We need drive wheel modules, a left and a right, for a round robot vacuum. The customer wants each side as one tested unit that he can screw into the robot and also sell as a spare. He takes 300,000 pairs a year, and I want them to cost us about 9 dollars a pair. We're a plastics moulder with hand assembly benches: the toolroom can take on 18 new moulds at most for this job, and the benches have no room for glue to cure.

The robot weighs 3.5 kg and puts 12 to 15 N on each drive wheel. It cleans at 0.3 m/s with up to 0.1 N m at the wheel, and has to get over 20 mm sills, which takes 0.4 N m at the wheel for about a second. Each wheel needs at least 25 mm of travel to follow the floor, pressing with 4 N or more even at the bottom (standing still), but it mustn't jack the robot up in normal cleaning. Expect an hour a day for three years, in dust and hair. The robot's board needs distance to 2 mm, with direction, and must know when a wheel hangs free. A broken wire there has to stop the robot.

A module may take up 145 mm front to back, 85 mm across and 90 mm in height with the wheel up; a pair may weigh 500 g. The chassis is frozen. It has three posts a side for 3 mm screws driven from below. From the front post, the second is 101.5 mm back, 5.3 mm outboard and 19.7 mm higher; the third is 51.5 mm back, 49.1 mm inboard and 2.2 mm lower. The battery gives 14.4 V, 16.8 V when full. Motor bridge, current limit and jam cut-off are on the robot's board, which takes an 8-way JST PH plug.

---

**What the floor asks of a wheel**

A 72 mm tyre turns at 0.3 / (π × 0.072) = 1.33 rev/s, or 80 rpm, in cleaning. At a sill, 0.4 N m is 0.4 / 0.036 = 11 N of traction. Three years at an hour a day is about 1,100 h. I work from x toward the rear, y up and z outboard, with the origin on the arm's pivot.

**Layout and suspension**

1. *A swinging arm, not a slide.* On a vertical slide with 30 mm of guide, 0.4 N m becomes a pair of 13 N forces. At a friction of 0.3 they hold back 8 N, about what a spring may give, so the wheel would stick just when it should drop. An arm turns on one pin and leaves no long ways open to hair. The axle is 79.5 mm from the pivot, and 22 degrees of swing give 30.3 mm of travel.

2. *Motor beside the wheel, not in line with it.* Motor and encoder are 43.8 mm long under their cap. Put inboard of the tyre, behind the same gearbox and outer wall, they would make the module 46.7 + 43.8 = 90.5 mm wide, against 85 allowed. So the motor lies ahead of the wheel, both inboard of a flat gearbox. The width is 73 mm.

3. *Tyre of 72 mm.* A 50 mm wheel would meet a 20 mm sill only 5 mm below its axle; this one meets it 16 mm below. The tyre is natural rubber, 15 mm wide, with two staggered rows of 20 lugs.

4. *One long extension spring.* It runs from a horn on the arm to the housing's rear, and pulls 11.7 N with the wheel down and 17.4 N with it up. Its lever about the pivot is 33.5 and 39.9 mm, so the tyre gets 11.7 × 33.5 / 77.6 = 5.1 N and 17.4 × 39.9 / 78.4 = 8.9 N. A short, stiff spring would spread these further apart, and there is room for 43 coils of 0.8 mm wire.

5. *Stops in the plastic, away from the switch.* A ribbed lug on the gearbox cover strikes one of two sills in the housing. A wheel let slip from the top releases about 0.54 N m × 0.384 rad = 0.21 J. I estimate a blow of 155 N and 28 MPa at the sharpest corners, still to be tested. The wall thickens toward both sills. Under overload the arm's fender lands on two roof ribs, about half a millimetre above it.

**Turning 14.4 V into 0.4 N m**

6. *A brushed can motor.* Its brushes are rated for 1,500 h, which covers the 1,100. A brushless motor would last longer, but needs a driver that the robot's board lacks, and the price leaves no room for one.

7. *Four spur stages, 50.4 to 1.* A worm of that ratio, at roughly 40%, would need 20 of the motor's 28 mN m at a sill. Spur gears at 70% need 0.4 / (50.4 × 0.7) = 11 mN m. The wheel stalls at 0.98 N m, and at 0.1 N m it turns at 115 rpm.

8. *Teeth that grow with the torque.* The modules are 0.5, 0.6, 0.8 and 0.8. The last mesh carries 0.4 / 0.0116 = 34 N over 7 mm of width. A brass pinion drives acetal, nylon and acetal compound gears, then a glass-filled nylon output gear, so no plastic runs on its own kind.

9. *A 6 mm steel axle in two sintered bronze bushes.* The bushes' middles are 18.5 mm apart, and the tyre hangs 8.5 mm beyond the inner one. At 15 N that bush carries 15 × 27 / 18.5 = 22 N, or 0.9 MPa on 6 × 4 mm, before gear forces and traction. The hub sits on a 4.5 mm square, held by a screw with a locking patch. I estimate 13 MPa on its flats at 0.4 N m.

**Telling the robot's board**

10. *Count at the motor.* An 8-pole magnet on the rear shaft gives 4 pulses a turn on each of two tracks, or 4 × 50.4 = 202 a wheel turn. That is 226 / 202 = 1.1 mm a pulse, with direction. A magnet of this kind on the axle would give 57 mm.

11. *A microswitch pressed by the dropping arm.* It uses the normally closed contact, so a broken lead reads as a dropped wheel. A wall parts it from the tyre.

12. *Eight wires.* Motor, encoder supply, encoder tracks and switch take two each. The six that cross to the arm hang in a 54 mm loop between ties at most 19 mm apart, so the swing never pulls them tight. A 150 mm pigtail ends in the plug.

**Fifteen moulds**

13. *Only four mouldings are handed:* housing, inner cover, gearbox body and gearbox cover. That is 8 moulds. Hub, tyre, three compound gears, output gear and encoder cap serve both sides, which adds 7.

**How each piece is made**

- Handed mouldings and hub: ABS, injection moulded. Main walls are 1.5 to 2 mm, with 1 degree of draft, or 0.6 on deep walls. Housing and inner cover need slides.
- Motor's pilot: reamed in a jig that locates on the first gear's seat, because the first mesh has the finest teeth.
- Compound gears: injection moulded, cored to even walls. The output gear is moulded round the axle's knurled collar.
- Encoder cap: polypropylene, injection moulded, so its hooks can flex.
- Tyre: compression moulded, parted between its rows of lugs.
- Motor pinion: turned and hobbed in brass, then pressed flush with the shaft's end.
- Axle: headed in case-hardening steel, hardened, journals ground. Pivot pin: headed and nickel plated.
- Spring: coiled music wire. Encoder board: FR4, its parts soldered by reflow.
- Bought: motor, magnet, switch, bushes, 2 mm gear pins, washers, screws, clip, grommet and plug.

**Assembly, without glue**

1. Press the pinion on the motor, solder on the encoder board, press on the magnet.
2. Press bushes and gear pins into the case. Screw in the motor and snap on its cap.
3. Lower in the washer and the axle with its gear, then the third, first and second gears. Grease, and close with four screws.
4. Stretch the tyre on the hub, slip the second thrust washer on the axle and screw the wheel to it. Plug in the harness, solder it to the switch and tie it.
5. Press the pivot pin into the housing, slide the arm on and hook the spring on its two posts.
6. Hold the wheel up, fit the inner cover with its switch, drive three screws and clip the pin.
7. Test current, pulses and switch.

For service, with the module out of the robot, the wheel comes off with one screw. The arm comes out after the clip, three cover screws, the spring, and the arm's plug and cable tie.

**Check against the brief**

- Room: met. 129 mm long at the fender's furthest swing, 73 mm wide, 78 mm high with the wheel up, against 145, 85 and 90.
- Mass: 440 g a pair by estimate, against 500; to be weighed.
- Speed: met, 0.43 m/s at 0.1 N m against 0.3.
- Sill torque: met, 0.98 N m at stall against 0.4. The climb itself is to be tested.
- Travel: met, 30.3 mm against 25.
- Floor push: met standing, 5.1 N at the bottom against 4. Reverse traction takes some of it away.
- No jacking in cleaning: not shown across tolerances. 8.9 N from the spring, 0.8 from traction and about 1.1 from the arm's weight make 10.8 N against 12. The margin is thin: a spring 10% too strong leaves 0.3 N, and the arm's weight is a guess. Before release the arm must be weighed, and the spring's tolerance set or its pull cut.
- Life: motor met on its rating; gears and the arm's plastic sleeve to be tested.
- Dust and hair: labyrinths and a stepped case joint, with no rubber seal; to be tested.
- Distance: met in steady travel, 1.1 mm a pulse; lost motion at a reversal is to be tested.
- Wheel-free signal: broken wire met; trip point to be tested.
- Chassis posts and plug: met. From the front ear, the second is 101.5 mm back, 5.3 outboard and 19.7 higher, the third 51.5 back, 49.1 inboard and 2.2 lower, as the posts are. The plug is a JST PHR-8.
- Supply: met at 14.4 V. The motor is a 15 V type, so its life on a full battery's 16.8 V is to be tested.
- Moulds and glue: met, 15 moulds of the 18 allowed, and no glue.
- Volume: not shown. For 600,000 modules a year, mould cavities, cycle times and bench hours have to be worked out.
- Cost: not costed against the 9 dollars a pair; bought parts, mouldings and bench time must be priced before release. The brushed motor, plain pivot, moulded gears and shared wheel serve it.

Weak spots still open: at 0.4 N m, traction raises the push to 8.9 + 1.1 + 11.1 × 23.1 / 78.4 = 13.3 N, so a wheel carrying only 12 N leaves its upper stop and lifts the robot slightly. The customer must say whether it may do so at a sill; if not, the spring must pull less. The gearbox passes the switch with an estimated 2.2 mm, of which 0.7 remains with all play taken up and 10 N sideways on the tyre. The gears rely on the board's jam cut-off: we need its current and delay from him, to work out the teeth's stress. Nothing here is rated for a person's weight; whether it must be is a question for him too.

design.py (build123d, millimetres) builds the pieces and their assembly, and ends with product, the parts list, where each made piece names the folder of its shop programs. Its other words: bodies: what moves as one, the first standing still; show: about six seconds of the product at work; stands: false if it is held, hung or bolted down; mounted: what a wall, door or bench holds; part_of: the larger machine; carries: the load of its use; yearly: how many are made in a year; spec: the ratings, loads, sizes and flows of such a product; tolerances: datums, sizes and fits that matter, by piece. Part 1 of 2:

FILE: design.py
"""Left and right drive wheel modules of a robot vacuum.

A module's frame: origin on the arm's pivot, x toward the rear, y up, z outboard along the axle.
Sizes are those of the left module with its wheel dropped; the right one is its mirror image.
"""
import math
from functools import cache

from build123d import *


# ---------------------------------------------------------------- how the pair stands
LEFT, RIGHT = 1, -1
SIDES = (LEFT, RIGHT)
YAW, LEAN, PIVOT_X = 16, 7, 114
TRAVEL = 22  # of the arm: 30 mm at the wheel
WALL, DRAFT, DEEP_DRAFT = 1.8, 1, 0.6


def step(start, length, angle):
    return start[0] + length * math.cos(math.radians(angle)), start[1] + length * math.sin(math.radians(angle))


def swung(point, angle):
    """A point turned about the arm's pivot."""
    return step((0, 0), math.hypot(*point), math.degrees(math.atan2(point[1], point[0])) + angle)


# ---------------------------------------------------------------- gear train, 50.4 to 1
# module, pinion teeth, wheel teeth, pinion's profile shift, wheel's width, direction to the next shaft
STAGES = [(0.5, 12, 48, 0.3, 4, -8), (0.6, 19, 45, 0, 3.6, -43), (0.8, 13, 31, 0.3, 4.8, 3), (0.8, 13, 29, 0.3, 7, -62)]
PRESSURE_ANGLE, THINNING = 20, 0.1  # each tooth is thinned by this share of the module
SHAFTS = [(23.2, 11.7)]
for module, small, large, _, _, way in STAGES:
    SHAFTS.append(step(SHAFTS[-1], module * (small + large) / 2, way))
MOTOR, *PINS, AXLE = SHAFTS
GEAR_FACES = [(-2.3, 6.7), (6.7, -2.8), (2.3, -10.2)]  # z of each compound gear's wheel end and pinion end
GEAR_WEB, GEAR_BORE, COLLAR_D, COLLAR_H, GEAR_PLAY = 1.8, 2.1, 5, 0.3, 0.2
GEAR_ENDS = [sorted((wheel, pinion + math.copysign(COLLAR_H, pinion - wheel))) for wheel, pinion in GEAR_FACES]
TIP_ROOM = 0.65  # between the first gear's teeth and the case's wall
PINION_L, PINION_BORE = 5.5, 2.28
PIN_D, PIN_L, PIN_Z, PIN_BOSS_D, PIN_PLAY = 2, 18, (-7.5, -8.5, -13.2), 5, 0.14
BUSH_D, BUSH_OD, BUSH_L, BUSH_BOSS_D = 6, 9, 4, 12.4
CRUSH_RIBS, CRUSH_D, CRUSH_GRIP = 6, 1, 0.2
SHIM_OD, SHIM_T = 12, 0.5

# ---------------------------------------------------------------- gearbox
FLOOR_Z, SPLIT_Z, COVER_Z, CASE_WALL = -12.5, 4.2, 9, 1.5
ROOM_Z, CEILING_Z = FLOOR_Z + WALL, COVER_Z - WALL
BUSH_Z = (ROOM_Z - BUSH_L, 3.8)
SNOUT_Z = BUSH_Z[0] - 1
CASE_SCREWS = [(59.9, -21.2), (86.2, -3.8), (26.3, -2.3), (53, 15.4)]
RECESS_D, RECESS_Z, RECESS_BOSS_D = 5.5, 6, 8
DOWEL, DOWEL_D, DOWEL_PLAY = (66.2, -26), 2.2, 0.25
# outlines are circles (x, y, radius) joined by tangents; a negative radius is a hollow
CASE = [(*MOTOR, 16), (19, 5, 10), (30, -14.3, -6.3), (44, -10.6, 8), (76, -18, 15), (*AXLE, 14.4), (90.6, -6.9, -1),
        (*CASE_SCREWS[1], 4.2), (*PINS[2], 15.5), (26, 14, 13.7)]
COVER_PADS = [(MOTOR, 11.6, 0.8), (PINS[0], 11.6, 0.6), (PINS[0], 4.2, 3), (PINS[1], 6.4, 2), (AXLE, 9.6, 1)]  # place, diameter, height
LIP_T, LIP_H, LIP_PLAY = 1, 1.3, 0.05
POCKET = [(4, -0.4, 2.5), (13, -13, -10), (37, -7, 2.2), (*MOTOR, 15.9)]  # mudguard round the motor
POCKET_Z, WELL_D, WELL_T = -32, 28.2, 2
AIR_WAY, AIR_WAY_Z = (58, 135), -19.5  # between these angles the mudguard is open over the motor
SHIELD_D = 58
SEAL_D, SEAL_T, SEAL_H = 23, 1.2, 3.5  # labyrinth ring
FENDER_Z, FENDER_RIB, FENDER_Y = -2, 1.2, 49.1
FENDER_TOP = [swung((x, FENDER_Y), -TRAVEL) for x in (99.2, 79)]  # lies level under the roof when the wheel is up
FENDER_UPPER = [(84, -4.7), (117, -4.7), (116.8, -2.8), (114.2, 2.4), *FENDER_TOP, (76, 8)]
FENDER_LOWER = [(86, -12.9), (117.1, -15.2), (117.1, -9.3), (115.7, -3.7), (86, -3.7)]
FENDER_TIP_CELL = [(114.2, -13.8), (116, -13.9), (116, -10.4), (115.4, -10.4)]
RIB_FOOT, RIB_PITCH, RIB_SLANT, RIBS = (91.3, -13), 7.5, 70, 4
FINGER_ROOT, FINGER_R, FINGER_Z = (52, 63), 1.1, -19  # switch finger: angles on the mudguard, nose and end
SILL_X, SILL_Y, SILL_Z, STOP_LUG_Z = 57, (-0.6, 37.2), 10.8, 14.6  # the cover's lug swings between two sills in the housing
HAUNCH_Z, HAUNCH_H, GUSSET_XS, GUSSET_T = 15.2, 14, (58, 64, 70), 1.4  # back the sills
STOP_LUG = [(61, SILL_Y[0]), (86.4, SILL_Y[0]), (86.2, 1), *[swung((x, SILL_Y[1]), -TRAVEL) for x in (71, 56)]]
LUG_RIB_XS, LUG_FOOT = (69.5, 76), 1.2
ROOF_STOP_XS, ROOF_STOP_Y = (81, 85.5), FENDER_Y + 0.6  # ribs on which the fender lands under overload

# ---------------------------------------------------------------- wheel
TYRE_D, TYRE_W, TYRE_Z = 72, 15, -21.2
LUGS, LUG_H, LUG_ROOT, LUG_TIP, LUG_TURN = 20, 2.5, 5.4, 3.8, -1
RIM_D, RIM_T, TYRE_GRIP = 63.2, 1.5, 0.75  # the tyre is stretched 2.4% onto its rim
KEY_H, KEY_W, KEY_L = 0.7, 3.5, 5  # the rim's keys in the tyre
HUB_Z, HUB_FACE_Z, HUB_BOSS_D, HUB_RIBS = -16.7, -25, 10.4, 6
JOURNAL_D, GEAR_SEAT_D, GEAR_HUB_D, AXLE_TOP = 5.95, 6.5, 11, 7.3
SQUARE, SQUARE_CORNERS, SQUARE_PLAY = 4.5, 5.8, 0.04  # drives the hub: 13 MPa on its flats at 0.4 N m, 31 stalled
AXLE_END = HUB_FACE_Z + 0.1  # the washer nips the hub against the axle's shoulder before it seats on steel
OUTPUT_Z = ROOM_Z + SHIM_T
GEAR_SEAT_Z = (OUTPUT_Z + 0.5, OUTPUT_Z + STAGES[3][4] - 0.5)
AXLE_TAP, AXLE_DRILL = 5, 6.5
WASHER_D, WASHER_OD, WASHER_T = 2.7, 8, 0.8  # DIN 9021
LOCK_OD, LOCK_T = 6, 0.5  # DIN 137

# ---------------------------------------------------------------- size 365 can motor and its encoder
MOTOR_Z, MOTOR_TURN = -8.5, 85
CAN_D, CAN_L, END_CAP_L, MOTOR_BOSS_D, MOTOR_BOSS_H, REAR_BOSS_H = 27.7, 33, 3, 10, 2, 2.5
SHAFT_D, SHAFT_FRONT, SHAFT_REAR = 2.3, 11, 7.8
PINION_Z = MOTOR_Z + SHAFT_FRONT - PINION_L  # flush: the press's ram stops on the shaft's end
MOTOR_PLAY, PILOT_POSITION, SEAT_POSITIONS = 0.03, 0.1, (0.17, 0.17, 0.18, 0.2)
MOTOR_SCREW_R, TAB_R, TAB_W, TAB_T, TAB_L = 8, 9.1, 2, 0.4, 5
VENT_Z, VENT_W, VENT_H = -26.4, 8, 2.4
BOARD_D, BOARD_T, TONGUE_R, TONGUE_W, BOARD_HOLE, SOCKET_R = 25.6, 1.2, 20, 14.6, 4, 17.5
SLOT_W, SLOT_L = 0.8, 2.6
BOARD_Z = MOTOR_Z - CAN_L - REAR_BOSS_H
MAGNET_D, MAGNET_T, MAGNET_GAP, MAGNET_HUB_D, MAGNET_HUB_H = 13, 2.5, 2.4, 4.6, 1.6
CAP_RIM_Z, CAP_END_Z, CAP_T = -28, -43.8, 1.2
HOOK_Z, HOOK_W, HOOK_BEAD = -25.3, 2.6, 0.5

# ---------------------------------------------------------------- housing
SEAM_Z, ROOF_Z, HEM_Y, CREASE_Y, LEDGE_Y, REAR_X = -36, -12, -3, 46, 26, 91.4
HOOD = [(-40, -40), (REAR_X, -40), (REAR_X, 53.1), (72, 53.7), (31, 51.9), (14.2, 50.6), (11.8, 47.6), (0.6, 47.6),
        (0.6, LEDGE_Y + 0.4), (-40, LEDGE_Y + 0.4)]  # side outline at the seam; front and hem are trimmed from it
FACET = ((5, 12.5), (50, 17))  # x and z of the outer wall's flat front
CROWN = (70, 18)  # where its curve runs out
WINDOW = [(22, 15, 12.2), (34.7, 9, 6.2), (31.5, 21.7, 8.4), (23, 28, 2.1), (19.3, 28.3, -1.4), (11.5, 24, 1.4)]
PANEL_X, PANEL_Y, PANEL_DEPTH = (29.6, 48.8), 19.4, 0.8
SHELF_X, SHELF_Z, BAND_SLOPE = 46, 11.5, 0.2
CORNER_STEP = (49.4, 49.7, 14.2)
TERRACES = [(45.8, 17), (45.9, 14), (47.5, 13.9), (48.4, 12), (48.9, 11.9), (49.6, 10), (50.1, 9.9), (52, 5)]  # y and z at the panel's edge
TERRACES_INSIDE = [(44, 17), (44.2, 12.2), (46.3, 12.1), (50.4, 4)]
FRONT_X, FRONT_RIB = -4.3, (-1.7, 0.5)
FRONT_WALL, FRONT_WALL_Y, FRONT_SEAM_Z = (-1.2, 0.6), (4.4, LEDGE_Y + 0.4 - WALL), 3.3  # the inner cover's part of the front wall
LEDGE_SCREW, LEDGE_BOSS_W, LEDGE_BOSS_H = (-1.7, 1), 4, 7.2  # x and z; it ties that wall to the housing's ledge
LEDGE_SEAT_Y = LEDGE_Y + 0.4 - (LEDGE_SCREW[1] - SEAM_Z) * math.tan(math.radians(DEEP_DRAFT))
STRIP_CREASE_Y = 16
FIN_X, FIN_Y, FIN_Z = 96.9, (25.1, 51.2), 8.5
EAR_HOLE = 3.2
FRONT_EAR = ((-10.3, -1), (11.8, 18), (4, 11.4))  # x, y and z from and to
REAR_EAR = ((90, 98.1), (34, 37.7), (FIN_Z - WALL, 16.6))
EAR_HOLES = [(-6.9, 7.5), (94.6, 12.8)]  # x and z
ROOF_SCREWS, ROOF_BOSS_D = [(24.5, 50.3), (46, 52)], 5.2
PIVOT_D, PIVOT_HEAD_D, PIVOT_HEAD_H, PIVOT_HEAD_Z, PIVOT_KNURL = 3, 4.5, 1, 10.3, 8
SLEEVE_D, SLEEVE_Z, PIVOT_PLAY, END_PLAY = 6.6, -2, 0.2, 0.3
CLIP_GROOVE, CLIP_OD, CLIP_T, CLIP_PLAY = 2.3, 6, 0.6, 0.4  # DIN 6799

# ---------------------------------------------------------------- inner cover, switch, spring and plug
PLATE_T, CUP_T, CUP_Z, CUP_R = 2, 1.7, -55, 18
HEADROOM, HEADROOM_WAY = 1.6, 120  # in the cup, for the encoder board as the arm flexes on its upper stop
PLATE_Z = SEAM_Z - PLATE_T
CLIP_Z = PLATE_Z - CLIP_PLAY
PIVOT_L = PIVOT_HEAD_Z - CLIP_Z + 1.8
INNER_EAR, INNER_EAR_SLOT = ((38, 49.4), (11.8, 15.8), (SEAM_Z, -47)), (44.6, -41.6)  # third chassis screw
SWITCH_L, SWITCH_H, SWITCH_T, SWITCH_FOOT, SWITCH_PITCH, SWITCH_HOLE = 12.8, 6.5, 5.8, 1.5, 6.5, 2.1  # D2F size
TERMINAL_PITCH, TERMINAL_L = 5.08, 3.5
SWITCH, SWITCH_Z = (41.2, 42.8), -17.6  # the gearbox rises past switch and partition, with room to sway
SWITCH_HOLES = [(SWITCH[0], SWITCH[1] + way * SWITCH_PITCH / 2) for way in (-1, 1)]  # peg, screw
# The finger lays the long lever flat on the case, past any operating point, and then bows its free end 0.6 further.
LEVER_HINGE, LEVER_L, LEVER_W, LEVER_T, LEVER_FREE, LEVER_BOW = (-5.4, 5.2), 20, 3.2, 0.3, 12.5, 5
LEVER_HEEL, FINGER_REACH = (SWITCH_L / 2, LEVER_HINGE[1]), 6.7
FINGER = step(step((SWITCH[0] - LEVER_HEEL[1], SWITCH[1] - LEVER_HEEL[0]), FINGER_REACH, LEVER_BOW - 90), FINGER_R + LEVER_T / 2, LEVER_BOW + 180)
PARTITION = [(37.4, 34), (46.2, 34), (50, 38.9), (50, 50.5), (48.4, 50.5), (48.4, 39.5), (45.4, 35.6), (37.4, 35.6)]  # between switch and tyre
GROMMET, GROMMET_HOLE, GROMMET_BORE, GROMMET_OD, GROMMET_FLANGE = (32, 45.5), 5, 3, 8, 1.5
PLUG_WAYS, PLUG_PITCH, PLUG_W, PLUG_T, PLUG_L = 8, 2, 17.8, 4.5, 6.9  # JST PHR-8
PIGTAIL, PLUG_REST = 150, (44, 92)
TIE, TIE_Z = (29.1, 44.5), -28.5
ARM_TIE, ARM_TIE_Z, TIE_BAR_T = (24.7, 29.2), -26, 2.2
HORN, ANCHOR, POST_D, BARB, SPRING_Z = (18, 36), (89.2, 45), 3.6, 1.2, 3.5
SPRING_OD, SPRING_WIRE, SPRING_COILS, SPRING_FREE = 7, 0.8, 43, 47.5
SPRING_WAY = math.degrees(math.atan2(ANCHOR[1] - HORN[1], ANCHOR[0] - HORN[0]))
SPRING_ENDS = (step(HORN, -(POST_D + SPRING_WIRE) / 2, SPRING_WAY), step(ANCHOR, (POST_D + SPRING_WIRE) / 2, SPRING_WAY))
SPRING_FITTED = math.dist(*SPRING_ENDS)  # pulls 11.7 to 17.4 N, which is 5 to 8.9 N at the tyre
BARB_Z = (SPRING_Z - 2, SPRING_Z - 0.7)

# ---------------------------------------------------------------- screws: thread, length, head diameter, head height
TAPPING, TAPPING_PILOT, TAPPING_CLEAR = (2.6, 10, 4.9, 2.1), 2.1, 3
PILOT_DEPTH = 9.2
SMALL_TAPPING, SHORT_TAPPING, SMALL_PILOT, SMALL_CLEAR = (2, 12, 3.8, 1.65), (2, 8, 3.8, 1.65), 1.6, 2.4
MACHINE, MACHINE_PITCH, MACHINE_CLEAR = (2.5, 5, 5, 2.1), 0.45, 2.9

CUT = Mode.SUBTRACT
ON_BASE = (Align.CENTER, Align.CENTER, Align.MIN)


# ================================================================ sketches and features
def tangent_outline(circles, inset=0):
    """Circles, taken anticlockwise, joined by their common tangents."""
    circles = [((x, y), r - inset) for x, y, r in circles]
    pairs = list(zip(circles, circles[1:] + circles[:1]))
    normals = [math.degrees(math.atan2(b[1] - a[1], b[0] - a[0]) - math.acos((r - q) / math.dist(a, b))) for (a, r), (b, q) in pairs]
    with BuildSketch() as sketch:
        with BuildLine():
            for k, ((a, r), (b, q)) in enumerate(pairs):
                if r:
                    sweep = (normals[k] - normals[k - 1]) % math.copysign(360, r)
                    ThreePointArc(*[step(a, r, normals[k - 1] + sweep * share) for share in (0, 0.5, 1)])
                Line(step(a, r, normals[k]), step(b, q, normals[k]))
        make_face()
    return sketch.sketch


def polygon(points, inset=0):
    with BuildSketch() as sketch:
        Polygon(*points, align=None)
        if inset:
            offset(amount=-inset, kind=Kind.INTERSECTION)
    return sketch.sketch


def rectangle(xs, ys, radius=0):
    with BuildSketch() as sketch:
        with Locations((sum(xs) / 2, sum(ys) / 2)):
            Rectangle(abs(xs[1] - xs[0]), abs(ys[1] - ys[0]))
        if radius:
            fillet(sketch.vertices(), radius)
    return sketch.sketch


def slot(a, b, width):
    return tangent_outline([(*a, width / 2), (*b, width / 2)])


def around(middle, size):
    return middle - size / 2, middle + size / 2


def pad(sketch, z0, z1, draft=DRAFT, mode=Mode.ADD):
    """Extrudes a sketch from z0 up or down to z1, narrowing by the draft."""
    solid = extrude(sketch, abs(z1 - z0), taper=draft, mode=Mode.PRIVATE)
    solid = Pos(0, 0, z0) * (solid if z1 > z0 else solid.mirror(Plane.XY))
    if mode != Mode.PRIVATE:
        add(solid, mode=mode)
    return solid


def boss(places, diameter, z0, z1, draft=DRAFT, mode=Mode.ADD):
    """Round bosses from z0 up or down to z1, narrowing by the draft."""
    high = abs(z1 - z0)
    with Locations(*[Location((*place, z0), (0 if z1 > z0 else 180, 0, 0)) for place in places]):
        if draft:
            Cone(diameter / 2, diameter / 2 - high * math.tan(math.radians(draft)), high, align=ON_BASE, mode=mode)
        else:
            Cylinder(diameter / 2, high, align=ON_BASE, mode=mode)


def bore(places, diameter, z0, z1, draft=0):
    boss(places, diameter, z0, z1, draft, CUT)


def turned(profile, mode=Mode.ADD):
    """Revolves a profile of (radius, z) about z."""
    return revolve(Plane.XZ * polygon(profile), Axis.Z, mode=mode)


def plan(y):
    """The level plane at height y, drawn on in x and z."""
    return Plane.XZ.offset(-y)


def other_hand(piece):
    with BuildPart() as mirrored:
        mirror(piece, about=Plane.YZ)
    return mirrored.part.fix()


# ================================================================ housing
FACET_SLOPE = (FACET[1][1] - FACET[0][1]) / (FACET[1][0] - FACET[0][0])
FACET_PLANE = Plane((FACET[0][0], 0, FACET[0][1]), x_dir=(1, 0, FACET_SLOPE), z_dir=(-FACET_SLOPE, 0, 1)).shift_origin(
    (0, 0, FACET[0][1] - FACET[0][0] * FACET_SLOPE))
ROOF_EDGE = [(50, SEAM_Z), (60, ROOF_Z), (87.5, ROOF_Z), (88.8, FIN_Z - WALL), (130, FIN_Z - WALL)]  # x and z: the roof narrows beside the wheel


def beyond_wall():
    """In plan, all that lies outboard of the curved wall."""
    with BuildSketch() as sketch:
        with BuildLine():
            Polyline(CROWN, (120, CROWN[1]), (120, 40), (-50, 40), (-50, FACET[0][1]), *FACET)
            TangentArc(FACET[1], CROWN, tangent=(1, FACET_SLOPE))
        make_face()
    return sketch.sketch


@cache
def hood(inset):
    """The housing's outer form, or the same so far inside it."""
    with BuildPart() as form:
        pad(polygon(HOOD, inset), SEAM_Z, CROWN[1] + 1, DEEP_DRAFT)
        extrude(Pos(0, 0, -inset) * (plan(60) * beyond_wall()), 110, mode=CUT)
        # the band above the crease leans in
        extrude(Pos(0, 0, 5 * BAND_SLOPE - inset) * (plan(CREASE_Y - 5) * beyond_wall()), 20, dir=(0, 1, -BAND_SLOPE), mode=CUT)
        # sunk panel over the window, and the shelf above it
        panel = rectangle((PANEL_X[0] - 0.5 - inset, PANEL_X[1] + 0.8 + inset), (PANEL_Y - 0.6 - inset, 60), 3 + inset)
        add(FACET_PLANE * pad(panel, 0.2 - inset, -PANEL_DEPTH - inset, 40, Mode.PRIVATE), mode=CUT)
        pad(rectangle((PANEL_X[0] + 0.3 - inset, SHELF_X + inset), (CREASE_Y - 0.7 - inset, 60)), 20, SHELF_Z - inset, 3, CUT)
        # terraces up to the front roof
        steps = TERRACES_INSIDE if inset else TERRACES
        terraces = polygon([*steps, (60, steps[-1][1]), (60, steps[0][1])])
        extrude(Plane.YZ.offset(PANEL_X[0] + 1 + inset) * terraces, 32, dir=(-1, -0.08, -FACET_SLOPE), mode=CUT)
        # bevel and step on the band's front corner
        bevel = Plane((SHELF_X, 49.2, 16), z_dir=(-0.26, 0.8, 0.55)).offset(-inset)
        band = pad(rectangle((SHELF_X - 2, REAR_X), (40, 60)), 0, 20, 0, Mode.PRIVATE)
        add(extrude(bevel * rectangle((-25, 25), (-25, 25)), 10, mode=Mode.PRIVATE) & band, mode=CUT)
        pad(rectangle((SHELF_X - 1, CORNER_STEP[0] + inset), (CORNER_STEP[1] - inset, 60)), 20, CORNER_STEP[2] - inset, 3, CUT)
        # the front strip is stepped in, and falls away to the pivot
        strip = polygon([(-45, 7 - inset), (STRIP_CREASE_Y, 12 - inset), (40, 12.3 - inset), (40, 20), (-45, 20)])
        extrude(Plane.YZ.offset(FACET[0][0] + inset) * strip, -50, mode=CUT)
    return form.part


def barb_window():
    """The opening in the rear fin over the spring post's barb."""
    edge = ANCHOR[0] + POST_D / 2 + 0.05
    return pad(rectangle((edge, edge + BARB + 0.7), around(ANCHOR[1], POST_D)), FIN_Z, BARB_Z[1], 0, Mode.PRIVATE)


def corner_opening():
    """The front corner is cut off for the robot's round outline, and leaves a three-sided opening."""
    side = polygon([(-7, LEDGE_Y + 0.1), (2, LEDGE_Y + 0.1), (10.6, 44.3), (11.6, 47), (11.6, 56), (-7, 56)])
    depth = polygon([(-8, -8), (3.5, -8), (12, 5), (12, 16), (-8, 16)])
    foot = pad(rectangle((-1, 3.2), (LEDGE_Y + 0.3, 34)), 15, -9, DEEP_DRAFT, Mode.PRIVATE)
    return (pad(side, 15, -9, 3, Mode.PRIVATE) + foot) & extrude(plan(60) * depth, 40, mode=Mode.PRIVATE)


def gearbox_way():
    """The gearbox swings out under the rear wall."""
    way = pad(rectangle((80, 130), (-40, FIN_Y[0] + 0.3)), FIN_Z - WALL - 1, SILL_Z, 3, Mode.PRIVATE).solid()
    return way.fillet(2, [way.faces().sort_by(Axis.Z)[-1].edges().sort_by(Axis.Y)[-1]])


def ear_step():
    """The front ear is stepped in above the front strip's crease."""
    return pad(rectangle((FRONT_EAR[0][0] - 1, FRONT_X), (STRIP_CREASE_Y, 20)), 13, FRONT_EAR[2][1] - 0.8, 3, Mode.PRIVATE)


def ledge_trim():
    """Behind its screw, the ledge is cut back to the front wall."""
    edge = [(-40, SEAM_Z - 1), (FRONT_RIB[0] + 0.7, SEAM_Z - 1), (FRONT_RIB[0] + 0.2, LEDGE_SCREW[1] - 6),
            (FRONT_X + 0.3, LEDGE_SCREW[1] - 2), (FRONT_X + 0.1, 6), (-5, 8), (-40, 8)]
    return extrude(plan(30) * polygon(edge), 8, mode=Mode.PRIVATE)


def ledge_hole(diameter, floor):
    """An upright hole for the ledge's screw."""
    return Solid.make_cylinder(diameter / 2, 60, Plane((LEDGE_SCREW[0], floor, LEDGE_SCREW[1]), z_dir=(0, 1, 0)))


@cache
def make_left_housing():
    with BuildPart() as housing:
        add(hood(0))
        boss(ROOF_SCREWS, ROOF_BOSS_D, SEAM_Z, SEAM_Z + PILOT_DEPTH + 1.3)
        with BuildPart(mode=CUT):  # the screw bosses run on under the roof as ribs
            add(hood(WALL))
            bore(ROOF_SCREWS, ROOF_BOSS_D, SEAM_Z, CROWN[1], -DEEP_DRAFT)
        bore(ROOF_SCREWS, TAPPING_PILOT, SEAM_Z, SEAM_Z + PILOT_DEPTH, DEEP_DRAFT)
        # open below, and trimmed to the front strip's edge
        edge = [(-0.3, HEM_Y + 3.3, 3.3), (110, HEM_Y, 0), (110, 60, 0), (FRONT_X, 60, 0), (FRONT_X, FRONT_EAR[1][0], 0)]
        pad(tangent_outline(edge), SEAM_Z - 1, 20, 0, Mode.INTERSECT)
        add([ledge_trim(), corner_opening()], mode=CUT)
        add(ledge_hole(SMALL_CLEAR, LEDGE_Y - 3), mode=CUT)
        # window over the motor's pad and the first gear's stub
        pad(tangent_outline(WINDOW), COVER_Z, 20, 0, CUT)
        add(FACET_PLANE * pad(tangent_outline(WINDOW, -0.7), 0.2, -0.7, 48, Mode.PRIVATE), mode=CUT)
        # rear fin; roof and rear wall leave room for wheel, fender and gearbox
        extrude(plan(60) * polygon([*ROOF_EDGE, (ROOF_EDGE[-1][0], SEAM_Z)]), 70, mode=CUT)
        pad(rectangle((REAR_X - 1.5, FIN_X), FIN_Y), FIN_Z - WALL, FIN_Z, 0)
        # the arm's two stops: the wall thickens toward each sill, and gussets tie the upper one to the roof
        in_wall = CROWN[1] - WALL / 2
        for edges, y, way in (((HEM_Y, SILL_Y[0] + 0.14), SILL_Y[0], 1), ((SILL_Y[1] - 0.14, SILL_Y[1] + WALL), SILL_Y[1], -1)):
            pad(rectangle((SILL_X, REAR_X - 1.5), edges), in_wall, SILL_Z)
            haunch = polygon([(y - way / 2, in_wall), (y - way / 2, HAUNCH_Z - 1), (y + way / 2, HAUNCH_Z), (y + way * HAUNCH_H, in_wall - 0.7),
                              (y + way * HAUNCH_H, in_wall)])
            extrude(Plane.YZ.offset(SILL_X + 0.3) * haunch, REAR_X - SILL_X - 2, dir=(1, 0, 0))
        pad(polygon([(REAR_X - 4.7, SILL_Y[0] - 0.4), (REAR_X - 1.6, SILL_Y[0] - 0.4), (REAR_X - 1.6, SILL_Y[0] + 6)]), in_wall, SILL_Z)
        for x in GUSSET_XS:
            add(pad(rectangle(around(x, GUSSET_T), (SILL_Y[1] + 1, 60)), in_wall, SILL_Z + 0.5, mode=Mode.PRIVATE) & hood(WALL / 2))
        # under overload the fender lands on two ribs of the roof, which the chassis backs
        for x in ROOF_STOP_XS:
            add(pad(rectangle(around(x, WALL), (ROOF_STOP_Y - 0.3, 60)), in_wall, ROOF_Z, DEEP_DRAFT, Mode.PRIVATE) & hood(WALL / 2))
        add(gearbox_way(), mode=CUT)
        # front wall and pivot boss
        pad(rectangle(FRONT_RIB, (2, LEDGE_Y - 0.3)), 10.4, FRONT_SEAM_Z + END_PLAY, 0.55)
        pad(rectangle(around(sum(FRONT_RIB) / 2, 2), (1, FRONT_WALL_Y[0])), 9.8, SLEEVE_Z + END_PLAY)
        boss([(0, 0)], -2 * HEM_Y - 0.1, 9.8, SLEEVE_Z + END_PLAY)
        bore([swung(MOTOR, TRAVEL)], 2 * CASE[0][2] + 1.7, SEAM_Z, COVER_Z + 0.4, DEEP_DRAFT)  # room for the raised arm
        bore([(0, 0)], PIVOT_D - 0.04, SLEEVE_Z, 13)
        bore([(0, 0)], PIVOT_D + 0.1, SLEEVE_Z, PIVOT_HEAD_Z - PIVOT_KNURL, DEEP_DRAFT)
        bore([(0, 0)], PIVOT_HEAD_D + 0.5, PIVOT_HEAD_Z, 13)
        # ears for the chassis screws
        for (xs, ys, zs), (x, z), order in zip((FRONT_EAR, REAR_EAR), EAR_HOLES, (-1, 1)):
            with BuildSketch(plan(ys[1] + 1), mode=Mode.PRIVATE) as ear:
                add(rectangle(xs, zs))
                fillet(ear.vertices().sort_by(Axis((0, 0, 0), (order, order, 0)))[-1], 3.4)
                with Locations((x, z)):
                    Circle(EAR_HOLE / 2, mode=CUT)
            add(pad(rectangle((xs[0] - 1, xs[1] + 1), ys), *zs[::order], mode=Mode.PRIVATE) & extrude(ear.sketch, 10, mode=Mode.PRIVATE))
        pad(rectangle((FRONT_X + 0.2, FRONT_RIB[0] - 0.2), around(sum(FRONT_EAR[1]) / 2, 3.2)), FRONT_EAR[2][0], COVER_Z, mode=CUT)
        add(ear_step(), mode=CUT)
        # spring post with its barb
        pad(rectangle((ANCHOR[0] - POST_D / 2 - 0.3, ANCHOR[0] + 0.6), around(ANCHOR[1], POST_D + 0.5)), CROWN[1] - 1.5, SPRING_Z + 0.9)
        boss([ANCHOR], POST_D, FIN_Z - WALL, BARB_Z[0])
        pad(rectangle((ANCHOR[0], ANCHOR[0] + POST_D / 2 + BARB), around(ANCHOR[1], 2)), *BARB_Z, 0)
        add(barb_window(), mode=CUT)
    return housing.part


def make_right_housing():
    return other_hand(make_left_housing())


def cup_outline(inset=0):
    """Round all that motor and encoder board sweep."""
    rear, front = (step(step(MOTOR, TONGUE_R, MOTOR_TURN), TONGUE_W / 2, MOTOR_TURN + turn) for turn in (-90, 90))
    corners = [rear, swung(rear, TRAVEL / 2), *[step(swung(c, TRAVEL), HEADROOM, HEADROOM_WAY) for c in (rear, front)]]
    return tangent_outline([(*MOTOR, CUP_R), *[(*c, 2.8) for c in corners], (*swung(MOTOR, TRAVEL), CUP_R)], inset)


@cache
def make_left_inner_cover():
    x, y = SWITCH
    seat_z = SWITCH_Z - SWITCH_T / 2
    peg, screw = SWITCH_HOLES
    plate = [(0, 0, -HEM_Y), (22, HEM_Y, 0), (36, 0, 0), *[(INNER_EAR[0][1], edge, 0) for edge in (10, 17)], (39, 21, 0), (43, 30, 0),
             *[(*corner, 0) for corner in (*PARTITION[1:3], (ROOF_EDGE[0][0], 52.7), *HOOD[4:9])], (FRONT_WALL[0], LEDGE_Y, 0), (FRONT_WALL[0], FRONT_WALL_Y[0], 0)]
    with BuildPart() as cover:
        pad(tangent_outline(plate), SEAM_Z, PLATE_Z, 0)
        boss(ROOF_SCREWS, ROOF_BOSS_D + 0.2, SEAM_Z, PLATE_Z, 0)
        pad(cup_outline(), SEAM_Z, CUP_Z)
        fillet(cover.faces().sort_by(Axis.Z)[0].edges(), 2)
        # a hollow brace ties the pivot's corner to the cup
        brace = [(3.6, HEM_Y), (16, HEM_Y), (4, 17), (-0.6, 17), (-0.6, 3.8), (1.6, 3.4), (3.6, 1)]
        pad(polygon(brace), SEAM_Z, CUP_Z + 2.5, DEEP_DRAFT)
        with BuildPart(mode=CUT):
            pad(polygon(brace, CUP_T), CUP_Z + 2.5, PLATE_Z, DEEP_DRAFT)
            pad(cup_outline(), SEAM_Z, CUP_Z, mode=CUT)
        # slotted ear, which takes the inner pivot bearing's load into the chassis
        pad(rectangle(*INNER_EAR[:2]), *INNER_EAR[2])
        mouth = (INNER_EAR_SLOT[0], INNER_EAR[2][1] - 1, EAR_HOLE / 2 + 0.15)
        extrude(plan(INNER_EAR[1][1] + 1) * tangent_outline([(*INNER_EAR_SLOT, EAR_HOLE / 2), mouth]), 6, mode=CUT)
        room = pad(cup_outline(CUP_T), SEAM_Z, CUP_Z + CUP_T, mode=Mode.PRIVATE).solid()
        add(room.fillet(0.5, room.faces().sort_by(Axis.Z)[0].edges()), mode=CUT)
        # inner pivot bearing, and lips that set the cover in the housing
        boss([(0, 0)], -2 * HEM_Y - 0.1, SEAM_Z, POCKET_Z - END_PLAY)
        pad(rectangle((FRONT_WALL[0] + 0.2, FRONT_WALL[1] - 0.1), (2.2, 6)), SEAM_Z, SEAM_Z + 3)
        bore([(0, 0)], PIVOT_D + 0.1, PLATE_Z, POCKET_Z)
        bore([(0, 0)], PIVOT_D + 0.7, POCKET_Z - END_PLAY, POCKET_Z - END_PLAY - 0.4, 45)
        pad(polygon([(2.55, 41), (3.75, 41), (3.75, 44.45), (9, 44.45), (9, 45.65), (2.55, 45.65)]), SEAM_Z, SEAM_Z + 2)
        bore(ROOF_SCREWS, TAPPING_CLEAR, PLATE_Z, SEAM_Z)
        # front wall: it bears under the housing's ledge, and ends in the boss for the ledge's screw
        ledge_x, ledge_z = LEDGE_SCREW
        lean, bulge = (FRONT_SEAM_Z - SEAM_Z) * math.tan(math.radians(DEEP_DRAFT)), ledge_x - LEDGE_BOSS_W / 2
        outer, inner = FRONT_WALL
        wall = polygon([(outer, SEAM_Z), (inner, SEAM_Z), (inner - lean, FRONT_SEAM_Z), (outer - lean, FRONT_SEAM_Z)])
        block = polygon([(outer, ledge_z - 3.5), (outer, FRONT_SEAM_Z), (bulge - 0.1, FRONT_SEAM_Z), (bulge, ledge_z - 1.5)])
        with BuildPart():
            extrude(plan(FRONT_WALL_Y[1]) * wall, 30, dir=(0, -1, 0))
            extrude(plan(FRONT_WALL_Y[1]) * block, LEDGE_BOSS_H, dir=(0, -1, 0))
            pad(rectangle(around(0, 20), FRONT_WALL_Y), SEAM_Z, FRONT_SEAM_Z, DEEP_DRAFT, Mode.INTERSECT)
        add(ledge_hole(SMALL_PILOT, FRONT_WALL_Y[1] - LEDGE_BOSS_H), mode=CUT)
        # the switch stands on a pedestal with peg and screw, walled off from the tyre
        pad(polygon(PARTITION), SEAM_Z, SWITCH_Z + SWITCH_T / 2, DEEP_DRAFT)
        pad(rectangle(around(x, 1.4), (PARTITION[0][1] + 1, peg[1])), SEAM_Z, seat_z, DEEP_DRAFT)
        boss([peg], 3.4, SEAM_Z, seat_z, DEEP_DRAFT)
        boss([peg], SWITCH_HOLE - 0.15, seat_z, seat_z + 3, 0)
        boss([peg], SWITCH_HOLE - 0.15, seat_z + 3, seat_z + 3.5, 30)
        boss([screw], 4.4, SEAM_Z, seat_z, DEEP_DRAFT)
        bore([screw], SMALL_PILOT, seat_z, seat_z - 7, DEEP_DRAFT)
        # notch for the grommet, and the bar that the leads are tied to
        pad(rectangle((TIE[0] - 3.2, TIE[0] - 1.3), (TIE[1] - 3, TIE[1] + 0.6)), SEAM_Z, TIE_Z + 2.5)
        bore([GROMMET], GROMMET_HOLE, PLATE_Z, SEAM_Z)
        pad(rectangle(around(GROMMET[0], GROMMET_HOLE - 0.6), (GROMMET[1], 56)), PLATE_Z, SEAM_Z, 0, CUT)
    return cover.part


def make_right_inner_cover():
    return other_hand(make_left_inner_cover())


# ================================================================ gearbox
def gear_room(inset):
    """The gearbox's inside, without the ear round the rear screw."""
    return tangent_outline([circle for circle in CASE if abs(circle[2]) > 5], inset)


def bush_seat(mouth, floor):
    """A seat with a lead-in, whose ribs the bush crushes."""
    bore([AXLE], BUSH_OD + 0.15, mouth, floor, DEEP_DRAFT)
    boss([step(AXLE, (BUSH_OD - CRUSH_GRIP + CRUSH_D) / 2, 360 * (k + 0.5) / CRUSH_RIBS) for k in range(CRUSH_RIBS)], CRUSH_D, floor, mouth, 0)
    bore([AXLE], BUSH_OD + 0.4, mouth, (mouth + floor) / 2, 20)


def fender_cells(outline):
    """The pockets between the fender's rim and its slanted ribs."""
    with BuildSketch() as cells:
        add(polygon(outline, FENDER_RIB))
        with Locations(*[(RIB_FOOT[0] + k * RIB_PITCH, RIB_FOOT[1]) for k in range(RIBS)]):
            Rectangle(80, FENDER_RIB, rotation=RIB_SLANT, mode=CUT)
        add(tangent_outline(CASE, -0.3), mode=CUT)
    return [face for face in cells.faces() if face.area > 6]


@cache
def make_left_gearbox_body():
    well_z = MOTOR_Z + WELL_T
    module, _, teeth, shift, _, _ = STAGES[0]
    with BuildPart() as body:
        boss([AXLE], SHIELD_D, FLOOR_Z, ROOM_Z, 0)  # dust shield
        # ribbed fender: it shields the wheel's opening
        pad(polygon(FENDER_UPPER, -0.18), FLOOR_Z, FENDER_Z)
        pad(polygon(FENDER_LOWER, -0.18), FLOOR_Z, FENDER_Z)
        pad(polygon(FENDER_UPPER, FENDER_RIB - 0.1), FENDER_Z, FENDER_Z - 3, mode=CUT)
        pad(fender_cells(FENDER_UPPER), FENDER_Z - 3, ROOM_Z + 0.8, mode=CUT)
        pad(fender_cells(FENDER_LOWER), FENDER_Z, FENDER_Z - 3.5, mode=CUT)
        pad(fender_cells(FENDER_LOWER), FLOOR_Z, FENDER_Z - 3.5 - WALL, mode=CUT)
        pad(polygon(FENDER_TIP_CELL), FENDER_Z, FENDER_Z - 3.5, mode=CUT)
        pad(polygon([(92, 8.5), (97, 5.3), (98.9, 10.4), (98.6, 11.3), (92, 14)]), ROOM_Z + 1, FLOOR_Z, mode=CUT)
        # case, mudguard and pivot sleeve
        pad(tangent_outline(CASE, (FLOOR_Z - SPLIT_Z) * math.tan(math.radians(DEEP_DRAFT))), FLOOR_Z, SPLIT_Z, DEEP_DRAFT)
        pad(tangent_outline(POCKET), FLOOR_Z, ROOM_Z, 0)
        pad(tangent_outline(POCKET), FLOOR_Z, POCKET_Z, DEEP_DRAFT)
        pad(tangent_outline(POCKET, CASE_WALL), POCKET_Z, FLOOR_Z, DEEP_DRAFT, CUT)
        boss([(0, 0)], SLEEVE_D, FLOOR_Z, SLEEVE_Z)
        boss([(0, 0)], SLEEVE_D, FLOOR_Z, POCKET_Z)
        pad(slot((1, 0.2), (10, 2.5), WALL), ROOM_Z - 0.5, SLEEVE_Z - 0.5)
        # finger that presses the switch
        lower, upper = (step(MOTOR, POCKET[-1][2] - CASE_WALL / 2, angle) for angle in FINGER_ROOT)
        finger = tangent_outline([(*lower, 0), (*FINGER, FINGER_R), (*upper, 0)])
        pad(finger, FLOOR_Z, FINGER_Z, DEEP_DRAFT)
        pad(finger, FLOOR_Z, ROOM_Z, 0)
        # air way over the motor, and the bar that its leads are tied to, with a shoulder for the tie
        pad(polygon([MOTOR, *[step(MOTOR, 25, angle) for angle in AIR_WAY]]), POCKET_Z, AIR_WAY_Z, mode=CUT)
        bar = around(ARM_TIE[0] - 2.3, TIE_BAR_T)
        pad(rectangle(bar, around(ARM_TIE[1], 4.6)), FLOOR_Z, ARM_TIE_Z - 4, DEEP_DRAFT)
        pad(rectangle(bar, (ARM_TIE[1], ARM_TIE[1] + 3.3)), FLOOR_Z, ARM_TIE_Z + 2, DEEP_DRAFT)
        # room for the gears, with the motor's well
        pad(gear_room(CASE_WALL), SPLIT_Z, ROOM_Z, DEEP_DRAFT, CUT)
        bore([PINS[0]], 2 * (tip_radius(module, teeth, -shift) + TIP_ROOM), SPLIT_Z, GEAR_ENDS[0][0] - 1, DEEP_DRAFT)
        well = [(*MOTOR, 15.7), (19, 5, 9.4), (28, -1, 5.5), (*PINS[0], 2.8), (26, 14, 13.2)]
        pad(tangent_outline(well), ROOM_Z, well_z)
        bore([MOTOR], MOTOR_BOSS_D + MOTOR_PLAY, MOTOR_Z, well_z)
        bore([MOTOR], MOTOR_BOSS_D + 0.7, MOTOR_Z, MOTOR_Z + 0.4, 45)
        bore(MOTOR_SCREWS, MACHINE_CLEAR, MOTOR_Z, well_z)
        # screw bosses and the dowel, tied to the wall
        inside = pad(tangent_outline(CASE, CASE_WALL / 2), ROOM_Z, SPLIT_Z, 0, Mode.PRIVATE)
        for place, way in zip(CASE_SCREWS, (-113, 25, -103, 72)):
            add(pad(slot(place, step(place, 5, way), 5.6), ROOM_Z, SPLIT_Z, mode=Mode.PRIVATE) & inside)
        bore(CASE_SCREWS, TAPPING_PILOT, SPLIT_Z, SPLIT_Z - PILOT_DEPTH, DEEP_DRAFT)
        bore(CASE_SCREWS[:2] + CASE_SCREWS[3:], 3, FLOOR_Z, SPLIT_Z - PILOT_DEPTH - CASE_WALL, DRAFT)
        pad(slot(DOWEL, step(DOWEL, 1.8, -113), 3.3), ROOM_Z, SPLIT_Z, DEEP_DRAFT)
        boss([DOWEL], DOWEL_D - DOWEL_PLAY, SPLIT_Z, SPLIT_Z + 1.6, 0)
        boss([DOWEL], DOWEL_D - DOWEL_PLAY, SPLIT_Z + 1.6, SPLIT_Z + 2, 40)
        # seats of the gear pins and the main bush, and the labyrinth ring
        for place, (low, _) in zip(PINS[:2], GEAR_ENDS):
            boss([place], PIN_BOSS_D + 0.2, ROOM_Z, low - GEAR_PLAY)
        pad(tangent_outline([(*MOTOR, WELL_D / 2), (19, 5, 7), (28, -0.8, 3.8)]), FLOOR_Z, MOTOR_Z, mode=CUT)
        boss([PINS[2]], PIN_BOSS_D, FLOOR_Z, PIN_Z[2] - 1.2)
        for place, z in zip(PINS, PIN_Z):
            bore([place], PIN_D - 0.03, z, 0)
        bore([PINS[1]], 3, FLOOR_Z, PIN_Z[1] - 2.4, DRAFT)
        boss([AXLE], SEAL_D, FLOOR_Z, FLOOR_Z - SEAL_H)
        bore([AXLE], SEAL_D - 2 * SEAL_T, FLOOR_Z - SEAL_H, FLOOR_Z, DRAFT)
        boss([AXLE], BUSH_BOSS_D, FLOOR_Z, SNOUT_Z)
        bush_seat(ROOM_Z, BUSH_Z[0])
        bore([AXLE], BUSH_D + 0.8, SNOUT_Z, ROOM_Z)
        bore([(0, 0)], PIVOT_D + PIVOT_PLAY, POCKET_Z, SLEEVE_Z)
        for mouth, way in ((SLEEVE_Z, -1), (POCKET_Z, 1)):
            bore([(0, 0)], PIVOT_D + 0.8, mouth, mouth + way * 0.4, 45)
    return body.part


def make_right_gearbox_body():
    return other_hand(make_left_gearbox_body())


def horn_barb(grow=0):
    return slot(HORN, step(HORN, BARB + 0.6, 150), 2.4 + grow)


@cache
def make_left_gearbox_cover():
    with BuildPart() as cover:
        pad(tangent_outline(CASE), SPLIT_Z, COVER_Z)
        fillet(cover.faces().sort_by(Axis.Z)[-1].edges(), 0.5)
        # stepped lip
        pad(gear_room(CASE_WALL + LIP_PLAY), SPLIT_Z, SPLIT_Z - LIP_H, 3)
        pad(gear_room(CASE_WALL + LIP_PLAY + LIP_T), SPLIT_Z - LIP_H, CEILING_Z, mode=CUT)
        bore(CASE_SCREWS, RECESS_BOSS_D + 1, SPLIT_Z - LIP_H, SPLIT_Z)
        bore([DOWEL], RECESS_BOSS_D, SPLIT_Z - LIP_H, SPLIT_Z)
        # ribbed stop lug: it stands on the lid's rim, and its inner sides have a spread foot
        pad(polygon(STOP_LUG), COVER_Z, STOP_LUG_Z)
        add(pad(polygon(STOP_LUG, -LUG_FOOT), COVER_Z, COVER_Z + LUG_FOOT + 0.1, 45, Mode.PRIVATE)
            & pad(tangent_outline(CASE, 2), COVER_Z, STOP_LUG_Z, 0, Mode.PRIVATE))
        with BuildSketch(mode=Mode.PRIVATE) as cells:
            add(polygon(STOP_LUG, WALL))
            for x in LUG_RIB_XS:
                add(rectangle(around(x, CASE_WALL), (-20, 20)), mode=CUT)
        pad(cells.faces(), STOP_LUG_Z, COVER_Z, mode=CUT)
        # sunk screws, dowel hole, and the pads over the shafts
        boss(CASE_SCREWS, RECESS_BOSS_D, CEILING_Z + 0.2, SPLIT_Z)
        pad(tangent_outline([(*DOWEL, DOWEL_D / 2 + 1.3), (*CASE_SCREWS[0], 2), (61, -26, 1.5)]), CEILING_Z + 0.2, SPLIT_Z)
        bore(CASE_SCREWS, RECESS_D, COVER_Z + LUG_FOOT, RECESS_Z, DRAFT)
        bore(CASE_SCREWS, TAPPING_CLEAR, SPLIT_Z, RECESS_Z)
        bore([DOWEL], DOWEL_D, SPLIT_Z, COVER_Z)
        bore([DOWEL], DOWEL_D + 0.2, COVER_Z, RECESS_Z, DRAFT)
        for place, diameter, high in COVER_PADS:
            boss([place], diameter, COVER_Z, COVER_Z + high - 0.3)
            boss([place], diameter - 2 * (high - 0.3) * math.tan(math.radians(DRAFT)), COVER_Z + high - 0.3, COVER_Z + high, 45)
        # seats of the gear pins and the outer bush
        for place, (_, high) in zip(PINS[1:], GEAR_ENDS[1:]):
            boss([place], PIN_BOSS_D, CEILING_Z, high + GEAR_PLAY)
        for place, z in zip(PINS, PIN_Z):
            bore([place], PIN_D + PIN_PLAY, 0, z + PIN_L + 0.3)
        boss([AXLE], BUSH_BOSS_D, CEILING_Z, BUSH_Z[1])
        bush_seat(BUSH_Z[1], BUSH_Z[1] + BUSH_L)
        # spring horn
        pad(tangent_outline([(13.6, 23, 0), (16.4, 25.2, 0), (22.5, 26.7, 0), (*HORN, POST_D / 2)]), SPLIT_Z, SPLIT_Z + 3, 0)
        boss([HORN], POST_D, SPLIT_Z, BARB_Z[0], 0)
        pad(horn_barb(), *BARB_Z, 0)
    return cover.part


def make_right_gearbox_cover():
    return other_hand(make_left_gearbox_cover())


# ================================================================ gears and shafts
def root_radius(module, teeth, shift):
    return module * (teeth / 2 - 1.25 + shift)


def tip_radius(module, teeth, shift):
    return module * (teeth / 2 + 1 + shift)


def toothed(module, teeth, shift):
    """An involute gear's outline, with a tooth on +x."""
    angle = math.radians(PRESSURE_ANGLE)
    base, root, tip = module * teeth / 2 * math.cos(angle), root_radius(module, teeth, shift), tip_radius(module, teeth, shift)
    start = max(base, root)

    def half(radius):
        roll = math.acos(base / max(radius, base))
        return math.degrees((math.pi / 2 + 2 * shift * math.tan(angle) - THINNING) / teeth + math.tan(angle) - angle - math.tan(roll) + roll)

    def flank(side, radius, turn=0):
        return step((0, 0), radius, turn + side * half(radius))

    with BuildLine() as tooth:
        for side in (-1, 1):
            ThreePointArc(*[flank(side, r) for r in (start, (start + tip) / 2, tip)])
            if start > root:
                Line(flank(side, root), flank(side, start))
        Line(flank(-1, tip), flank(1, tip))
        Line(flank(1, root), flank(-1, root, 360 / teeth))
    with BuildSketch() as sketch:
        make_face([edge.rotate(Axis.Z, 360 * k / teeth) for k in range(teeth) for edge in tooth.edges()])
    return sketch.sketch


def wheel_of(stage, hub_r):
    """A stage's wheel from z = 0 up, cored out to a web on both sides."""
    module, _, teeth, shift, width, _ = stage
    rim_r, deep = root_radius(module, teeth, -shift) - 2.7 * module, (width - GEAR_WEB) / 2
    extrude(toothed(module, teeth, -shift), width)
    for face, floor in ((0, deep), (width, width - deep)):
        turned([(hub_r, face), (rim_r, face), (rim_r - 0.15, floor), (hub_r + 0.15, floor)], CUT)


def compound_gear(k):
    module, teeth, _, shift, _, _ = STAGES[k + 1]
    width, length = STAGES[k][4], abs(GEAR_FACES[k][1] - GEAR_FACES[k][0])
    core_r = root_radius(module, teeth, shift) - 0.9
    with BuildPart() as gear:
        wheel_of(STAGES[k], tip_radius(module, teeth, shift) + 0.1)
        extrude(Pos(0, 0, width) * toothed(module, teeth, shift), length - width)
        turned([(COLLAR_D / 2, 0), (core_r + 1.2, 0), (core_r + 1, width - 1.5), (COLLAR_D / 2 + 0.1, width - 1.5)], CUT)
        boss([(0, 0)], COLLAR_D, length, length + COLLAR_H, 0)
        bore([(0, 0)], GEAR_BORE, 0, length + COLLAR_H)
    return gear.part


@cache
def make_first_gear():
    return compound_gear(0)


@cache
def make_second_gear():
    return compound_gear(1)


@cache
def make_third_gear():
    return compound_gear(2)


@cache
def make_output_gear():
    with BuildPart() as gear:
        wheel_of(STAGES[3], GEAR_HUB_D / 2)
        revolve(Pos(0, 0, -OUTPUT_Z) * (Plane.XZ * polygon(axle_profile())), Axis.Z, mode=CUT)  # moulded round the axle's knurled collar
    return gear.part


@cache
def make_pinion():
    module, teeth, _, shift, _, _ = STAGES[0]
    with BuildPart() as pinion:
        extrude(toothed(module, teeth, shift), PINION_L)
        bore([(0, 0)], PINION_BORE, 0, PINION_L)
    return pinion.part

def axle_profile(stock=0):
    """Radius and z: corners of the square, journal, knurled collar inside the output gear, journal."""
    corner, journal, seat = SQUARE_CORNERS / 2, JOURNAL_D / 2 + stock, GEAR_SEAT_D / 2
    low, high = GEAR_SEAT_Z
    return [(0, AXLE_END), (corner - 0.4, AXLE_END), (corner, AXLE_END + 0.5), (corner, HUB_Z), (journal, HUB_Z),
            (journal, low), (seat, low + 0.4), (seat, high - 0.4), (journal, high),
            (journal, AXLE_TOP - 0.5), (JOURNAL_D / 2 - 0.3, AXLE_TOP), (0, AXLE_TOP)]


@cache
def make_axle():
    with BuildPart() as axle:
        turned(axle_profile())
        with BuildSketch(Plane.XY.offset(AXLE_END)):
            Circle(JOURNAL_D)
            Rectangle(SQUARE - SQUARE_PLAY, SQUARE - SQUARE_PLAY, mode=CUT)
        extrude(amount=HUB_Z - AXLE_END, mode=CUT)
        bore([(0, 0)], MACHINE[0], AXLE_END, AXLE_END + AXLE_TAP)
        bore([(0, 0)], MACHINE[0] - MACHINE_PITCH, AXLE_END, AXLE_END + AXLE_DRILL)
    return axle.part


GROOVE_Z = (CLIP_Z - PIVOT_HEAD_Z - CLIP_T - 0.05, CLIP_Z - PIVOT_HEAD_Z)


def pivot_profile():
    shank, head = PIVOT_D / 2, PIVOT_HEAD_D / 2
    tip = [(0, -PIVOT_L), (shank - 0.4, -PIVOT_L), (shank - 0.1, 0.5 - PIVOT_L), (shank - 0.1, GROOVE_Z[1] + 0.6), (shank, GROOVE_Z[1] + 0.9)]
    return [*tip, (shank, 0), (head, 0), (head, PIVOT_HEAD_H - 0.3), (head - 0.3, PIVOT_HEAD_H), (0, PIVOT_HEAD_H)]


@cache
def make_pivot_pin():
    with BuildPart() as pin:
        turned(pivot_profile())
        revolve(Plane.XZ * rectangle((CLIP_GROOVE / 2, PIVOT_D), GROOVE_Z), Axis.Z, mode=CUT)
    return pin.part


def ring(inner, outer, thick, edge=0):
    with BuildPart() as piece:
        with BuildSketch():
            Circle(outer / 2)
            Circle(inner / 2, mode=CUT)
        extrude(amount=thick)
        if edge:
            chamfer(piece.edges().filter_by(GeomType.CIRCLE), edge)
    return piece.part


def make_spring():
    return ring(SPRING_OD - 2 * SPRING_WIRE, SPRING_OD, SPRING_FITTED)


# ================================================================ wheel, about the middle of its tread
def rim_keys(mode):
    with PolarLocations(RIM_D / 2 + KEY_H, LUGS):
        Box(KEY_H + 1, KEY_W, KEY_L, align=(Align.MAX, Align.CENTER, Align.CENTER), mode=mode)


@cache
def make_hub():
    rim, half, boss_r = RIM_D / 2, TYRE_W / 2, HUB_BOSS_D / 2
    face, back, inner = HUB_FACE_Z - TYRE_Z, HUB_Z - TYRE_Z, RIM_D / 2 - RIM_T
    seal = (SEAL_D / 2 - SEAL_T + BUSH_BOSS_D / 2) / 2
    with BuildPart() as hub:
        # rim, dished face and boss
        turned([(0, face), (boss_r + 1, face), (inner - 0.1, 1 - half), (inner, -half), (rim - 0.1, -half), (rim, 0), (rim - 0.1, half),
                (inner + 0.1, half), (inner - 0.15, 1 + WALL - half), (boss_r + 0.1, face + WALL), (boss_r, back), (0, back)])
        # labyrinth ring and ribs
        turned([(seal - 0.7, face + 1), (seal + 0.7, face + 1), (seal + 0.5, half - 0.2), (seal - 0.5, half - 0.2)])
        rib = pad(rectangle((boss_r - 1, inner + 0.8), around(0, 1.3)), -half, back - 0.5, mode=Mode.PRIVATE)
        rib &= turned([(0, face + 1), (rim, 2 - half), (rim, half), (0, half)], Mode.PRIVATE)
        with PolarLocations(0, HUB_RIBS):
            add(rib)
        rim_keys(Mode.ADD)
        # square socket with a lead-in
        pad(rectangle(around(0, SQUARE), around(0, SQUARE), 0.5), face, back, 0, CUT)
        pad(rectangle(around(0, SQUARE + 0.3), around(0, SQUARE + 0.3), 0.65), back, back - 0.6, 17, CUT)
    return hub.part


@cache
def make_tyre():
    tip, base, inner, half = TYRE_D / 2, TYRE_D / 2 - LUG_H, RIM_D / 2 - TYRE_GRIP, TYRE_W / 2
    with BuildPart() as tyre:
        turned([(inner, -half), (base, -half), (base, -1), (base + 1.2, -0.7), (base + 1.2, 0.7), (base, 1), (base, half), (inner, half)])
        lug = extrude(polygon([(base - 0.4, -LUG_ROOT / 2), (tip + 0.1, -LUG_TIP / 2), (tip + 0.1, LUG_TIP / 2), (base - 0.4, LUG_ROOT / 2)]), half, mode=Mode.PRIVATE)
        lug &= turned([(inner, 0), (tip, 0), (tip, half - 0.7), (tip - 0.5, half), (inner, half)], Mode.PRIVATE)
        with PolarLocations(0, LUGS):
            add(lug)
        with PolarLocations(0, LUGS, 180 / LUGS):
            add(lug.mirror(Plane.XY))
        rim_keys(CUT)
    return tyre.part


# ================================================================ motor and encoder, from the motor's face, the board's tongue on +x
MOTOR_SCREWS = [step(MOTOR, MOTOR_SCREW_R, MOTOR_TURN + turn) for turn in (-90, 90)]


@cache
def make_motor():
    with BuildPart() as motor:
        boss([(0, 0)], CAN_D, END_CAP_L - CAN_L, 0, 0)
        fillet(motor.edges().sort_by(Axis.Z)[-1], 0.9)
        boss([(0, 0)], CAN_D - 1, -CAN_L, END_CAP_L - CAN_L, 0)
        boss([(0, 0)], MOTOR_BOSS_D, -CAN_L - REAR_BOSS_H, MOTOR_BOSS_H, 0)
        bore([(0, 0)], SHAFT_D + 0.04, -CAN_L - REAR_BOSS_H, MOTOR_BOSS_H)
        bore([(0, -MOTOR_SCREW_R), (0, MOTOR_SCREW_R)], MACHINE[0], -4, 0)
        with Locations((0, -TAB_R, -CAN_L - TAB_L), (0, TAB_R, -CAN_L - TAB_L)):
            Box(TAB_W, TAB_T, TAB_L, align=ON_BASE)
        with Locations((0, -CAN_D / 2, VENT_Z), (0, CAN_D / 2, VENT_Z)):
            Box(VENT_W, 3, VENT_H, mode=CUT)
    return motor.part


def rod(diameter, z0, z1, edge):
    with BuildPart() as piece:
        boss([(0, 0)], diameter, z0, z1, 0)
        chamfer(piece.edges().filter_by(GeomType.CIRCLE), edge)
    return piece.part


def make_motor_shaft():
    return rod(SHAFT_D, -CAN_L - SHAFT_REAR, SHAFT_FRONT, 0.2)


def make_encoder_magnet():
    """The ferrite ring comes on an acetal hub, which takes the press fit and bottoms on the shaft's end."""
    with BuildPart() as magnet:
        add(rod(MAGNET_D, 0, MAGNET_T, 0.2))
        boss([(0, 0)], MAGNET_HUB_D, 0, -MAGNET_HUB_H, 0)
        bore([(0, 0)], SHAFT_D - 0.04, -MAGNET_HUB_H, SHAFT_REAR - REAR_BOSS_H - BOARD_T - MAGNET_GAP)
    return magnet.part


@cache
def make_encoder_board():
    with BuildPart() as board:
        with BuildSketch() as outline:
            Circle(BOARD_D / 2)
            add(rectangle((0, TONGUE_R), around(0, TONGUE_W)))
            fillet(outline.vertices().filter_by(lambda v: v.X > 0), 1)
            Circle(BOARD_HOLE / 2, mode=CUT)
            with Locations((0, -TAB_R), (0, TAB_R)):
                SlotOverall(SLOT_L, SLOT_W, mode=CUT)
        extrude(amount=BOARD_T)
    return board.part


def cap_notch():
    """The way out for the board's tongue; its floor backs the tongue against the plug's push."""
    return pad(rectangle((8, 20), around(0, TONGUE_W + 3)), HOOK_Z, BOARD_Z - MOTOR_Z - BOARD_T - 0.1, 3, Mode.PRIVATE)


def cap_reliefs():
    """Beside its two hooks the skirt ends short of the motor's vents."""
    return [pad(rectangle((way * HOOK_W / 2, way * 19), around(0, 38)), HOOK_Z, CAP_RIM_Z, 3, Mode.PRIVATE) for way in (-1, 1)]


@cache
def make_encoder_cap():
    skirt, shoulder = CAN_D / 2 + 0.05, END_CAP_L - CAN_L
    catch = VENT_Z - VENT_H / 2
    with BuildPart() as cap:
        turned([(0, CAP_END_Z), (skirt - 0.3, CAP_END_Z), (skirt + 0.6, CAP_END_Z + 0.9), (skirt + CAP_T + 0.1, HOOK_Z), (skirt + 0.1, HOOK_Z),
                (skirt, shoulder), (skirt - 0.45, shoulder), (skirt - 0.65, CAP_END_Z + CAP_T), (0, CAP_END_Z + CAP_T)])
        # each hook's bead catches on a vent's edge at 45 degrees, so the cap pulls off by hand
        bead = turned([(skirt + 0.3, catch - 0.3), (skirt - HOOK_BEAD, catch + HOOK_BEAD), (skirt - HOOK_BEAD, catch + HOOK_BEAD + 0.3),
                       (skirt + 0.3, HOOK_Z)], Mode.PRIVATE)
        add(bead & pad(rectangle(around(0, HOOK_W + 1), around(0, 40)), CAP_END_Z, 0, 0, Mode.PRIVATE))
        for cutout in (*cap_reliefs(), cap_notch()):
            add(cutout, mode=CUT)
    return cap.part


# ================================================================ other bought parts
@cache
def make_drop_switch():
    top = SWITCH_H - SWITCH_FOOT
    with BuildPart() as case:
        pad(rectangle(around(0, SWITCH_L), (-SWITCH_FOOT, top), 0.4), *around(0, SWITCH_T), 0)
        bore([(x, 0) for x in around(0, SWITCH_PITCH)], SWITCH_HOLE, *around(0, SWITCH_T))
        bore([LEVER_HINGE], 1.3, *around(0, LEVER_W + 0.2))
        with Locations((0, -SWITCH_FOOT - TERMINAL_L / 2)), GridLocations(TERMINAL_PITCH, 1, 3, 1):
            Box(0.5, TERMINAL_L, 1.2)
    return case.part
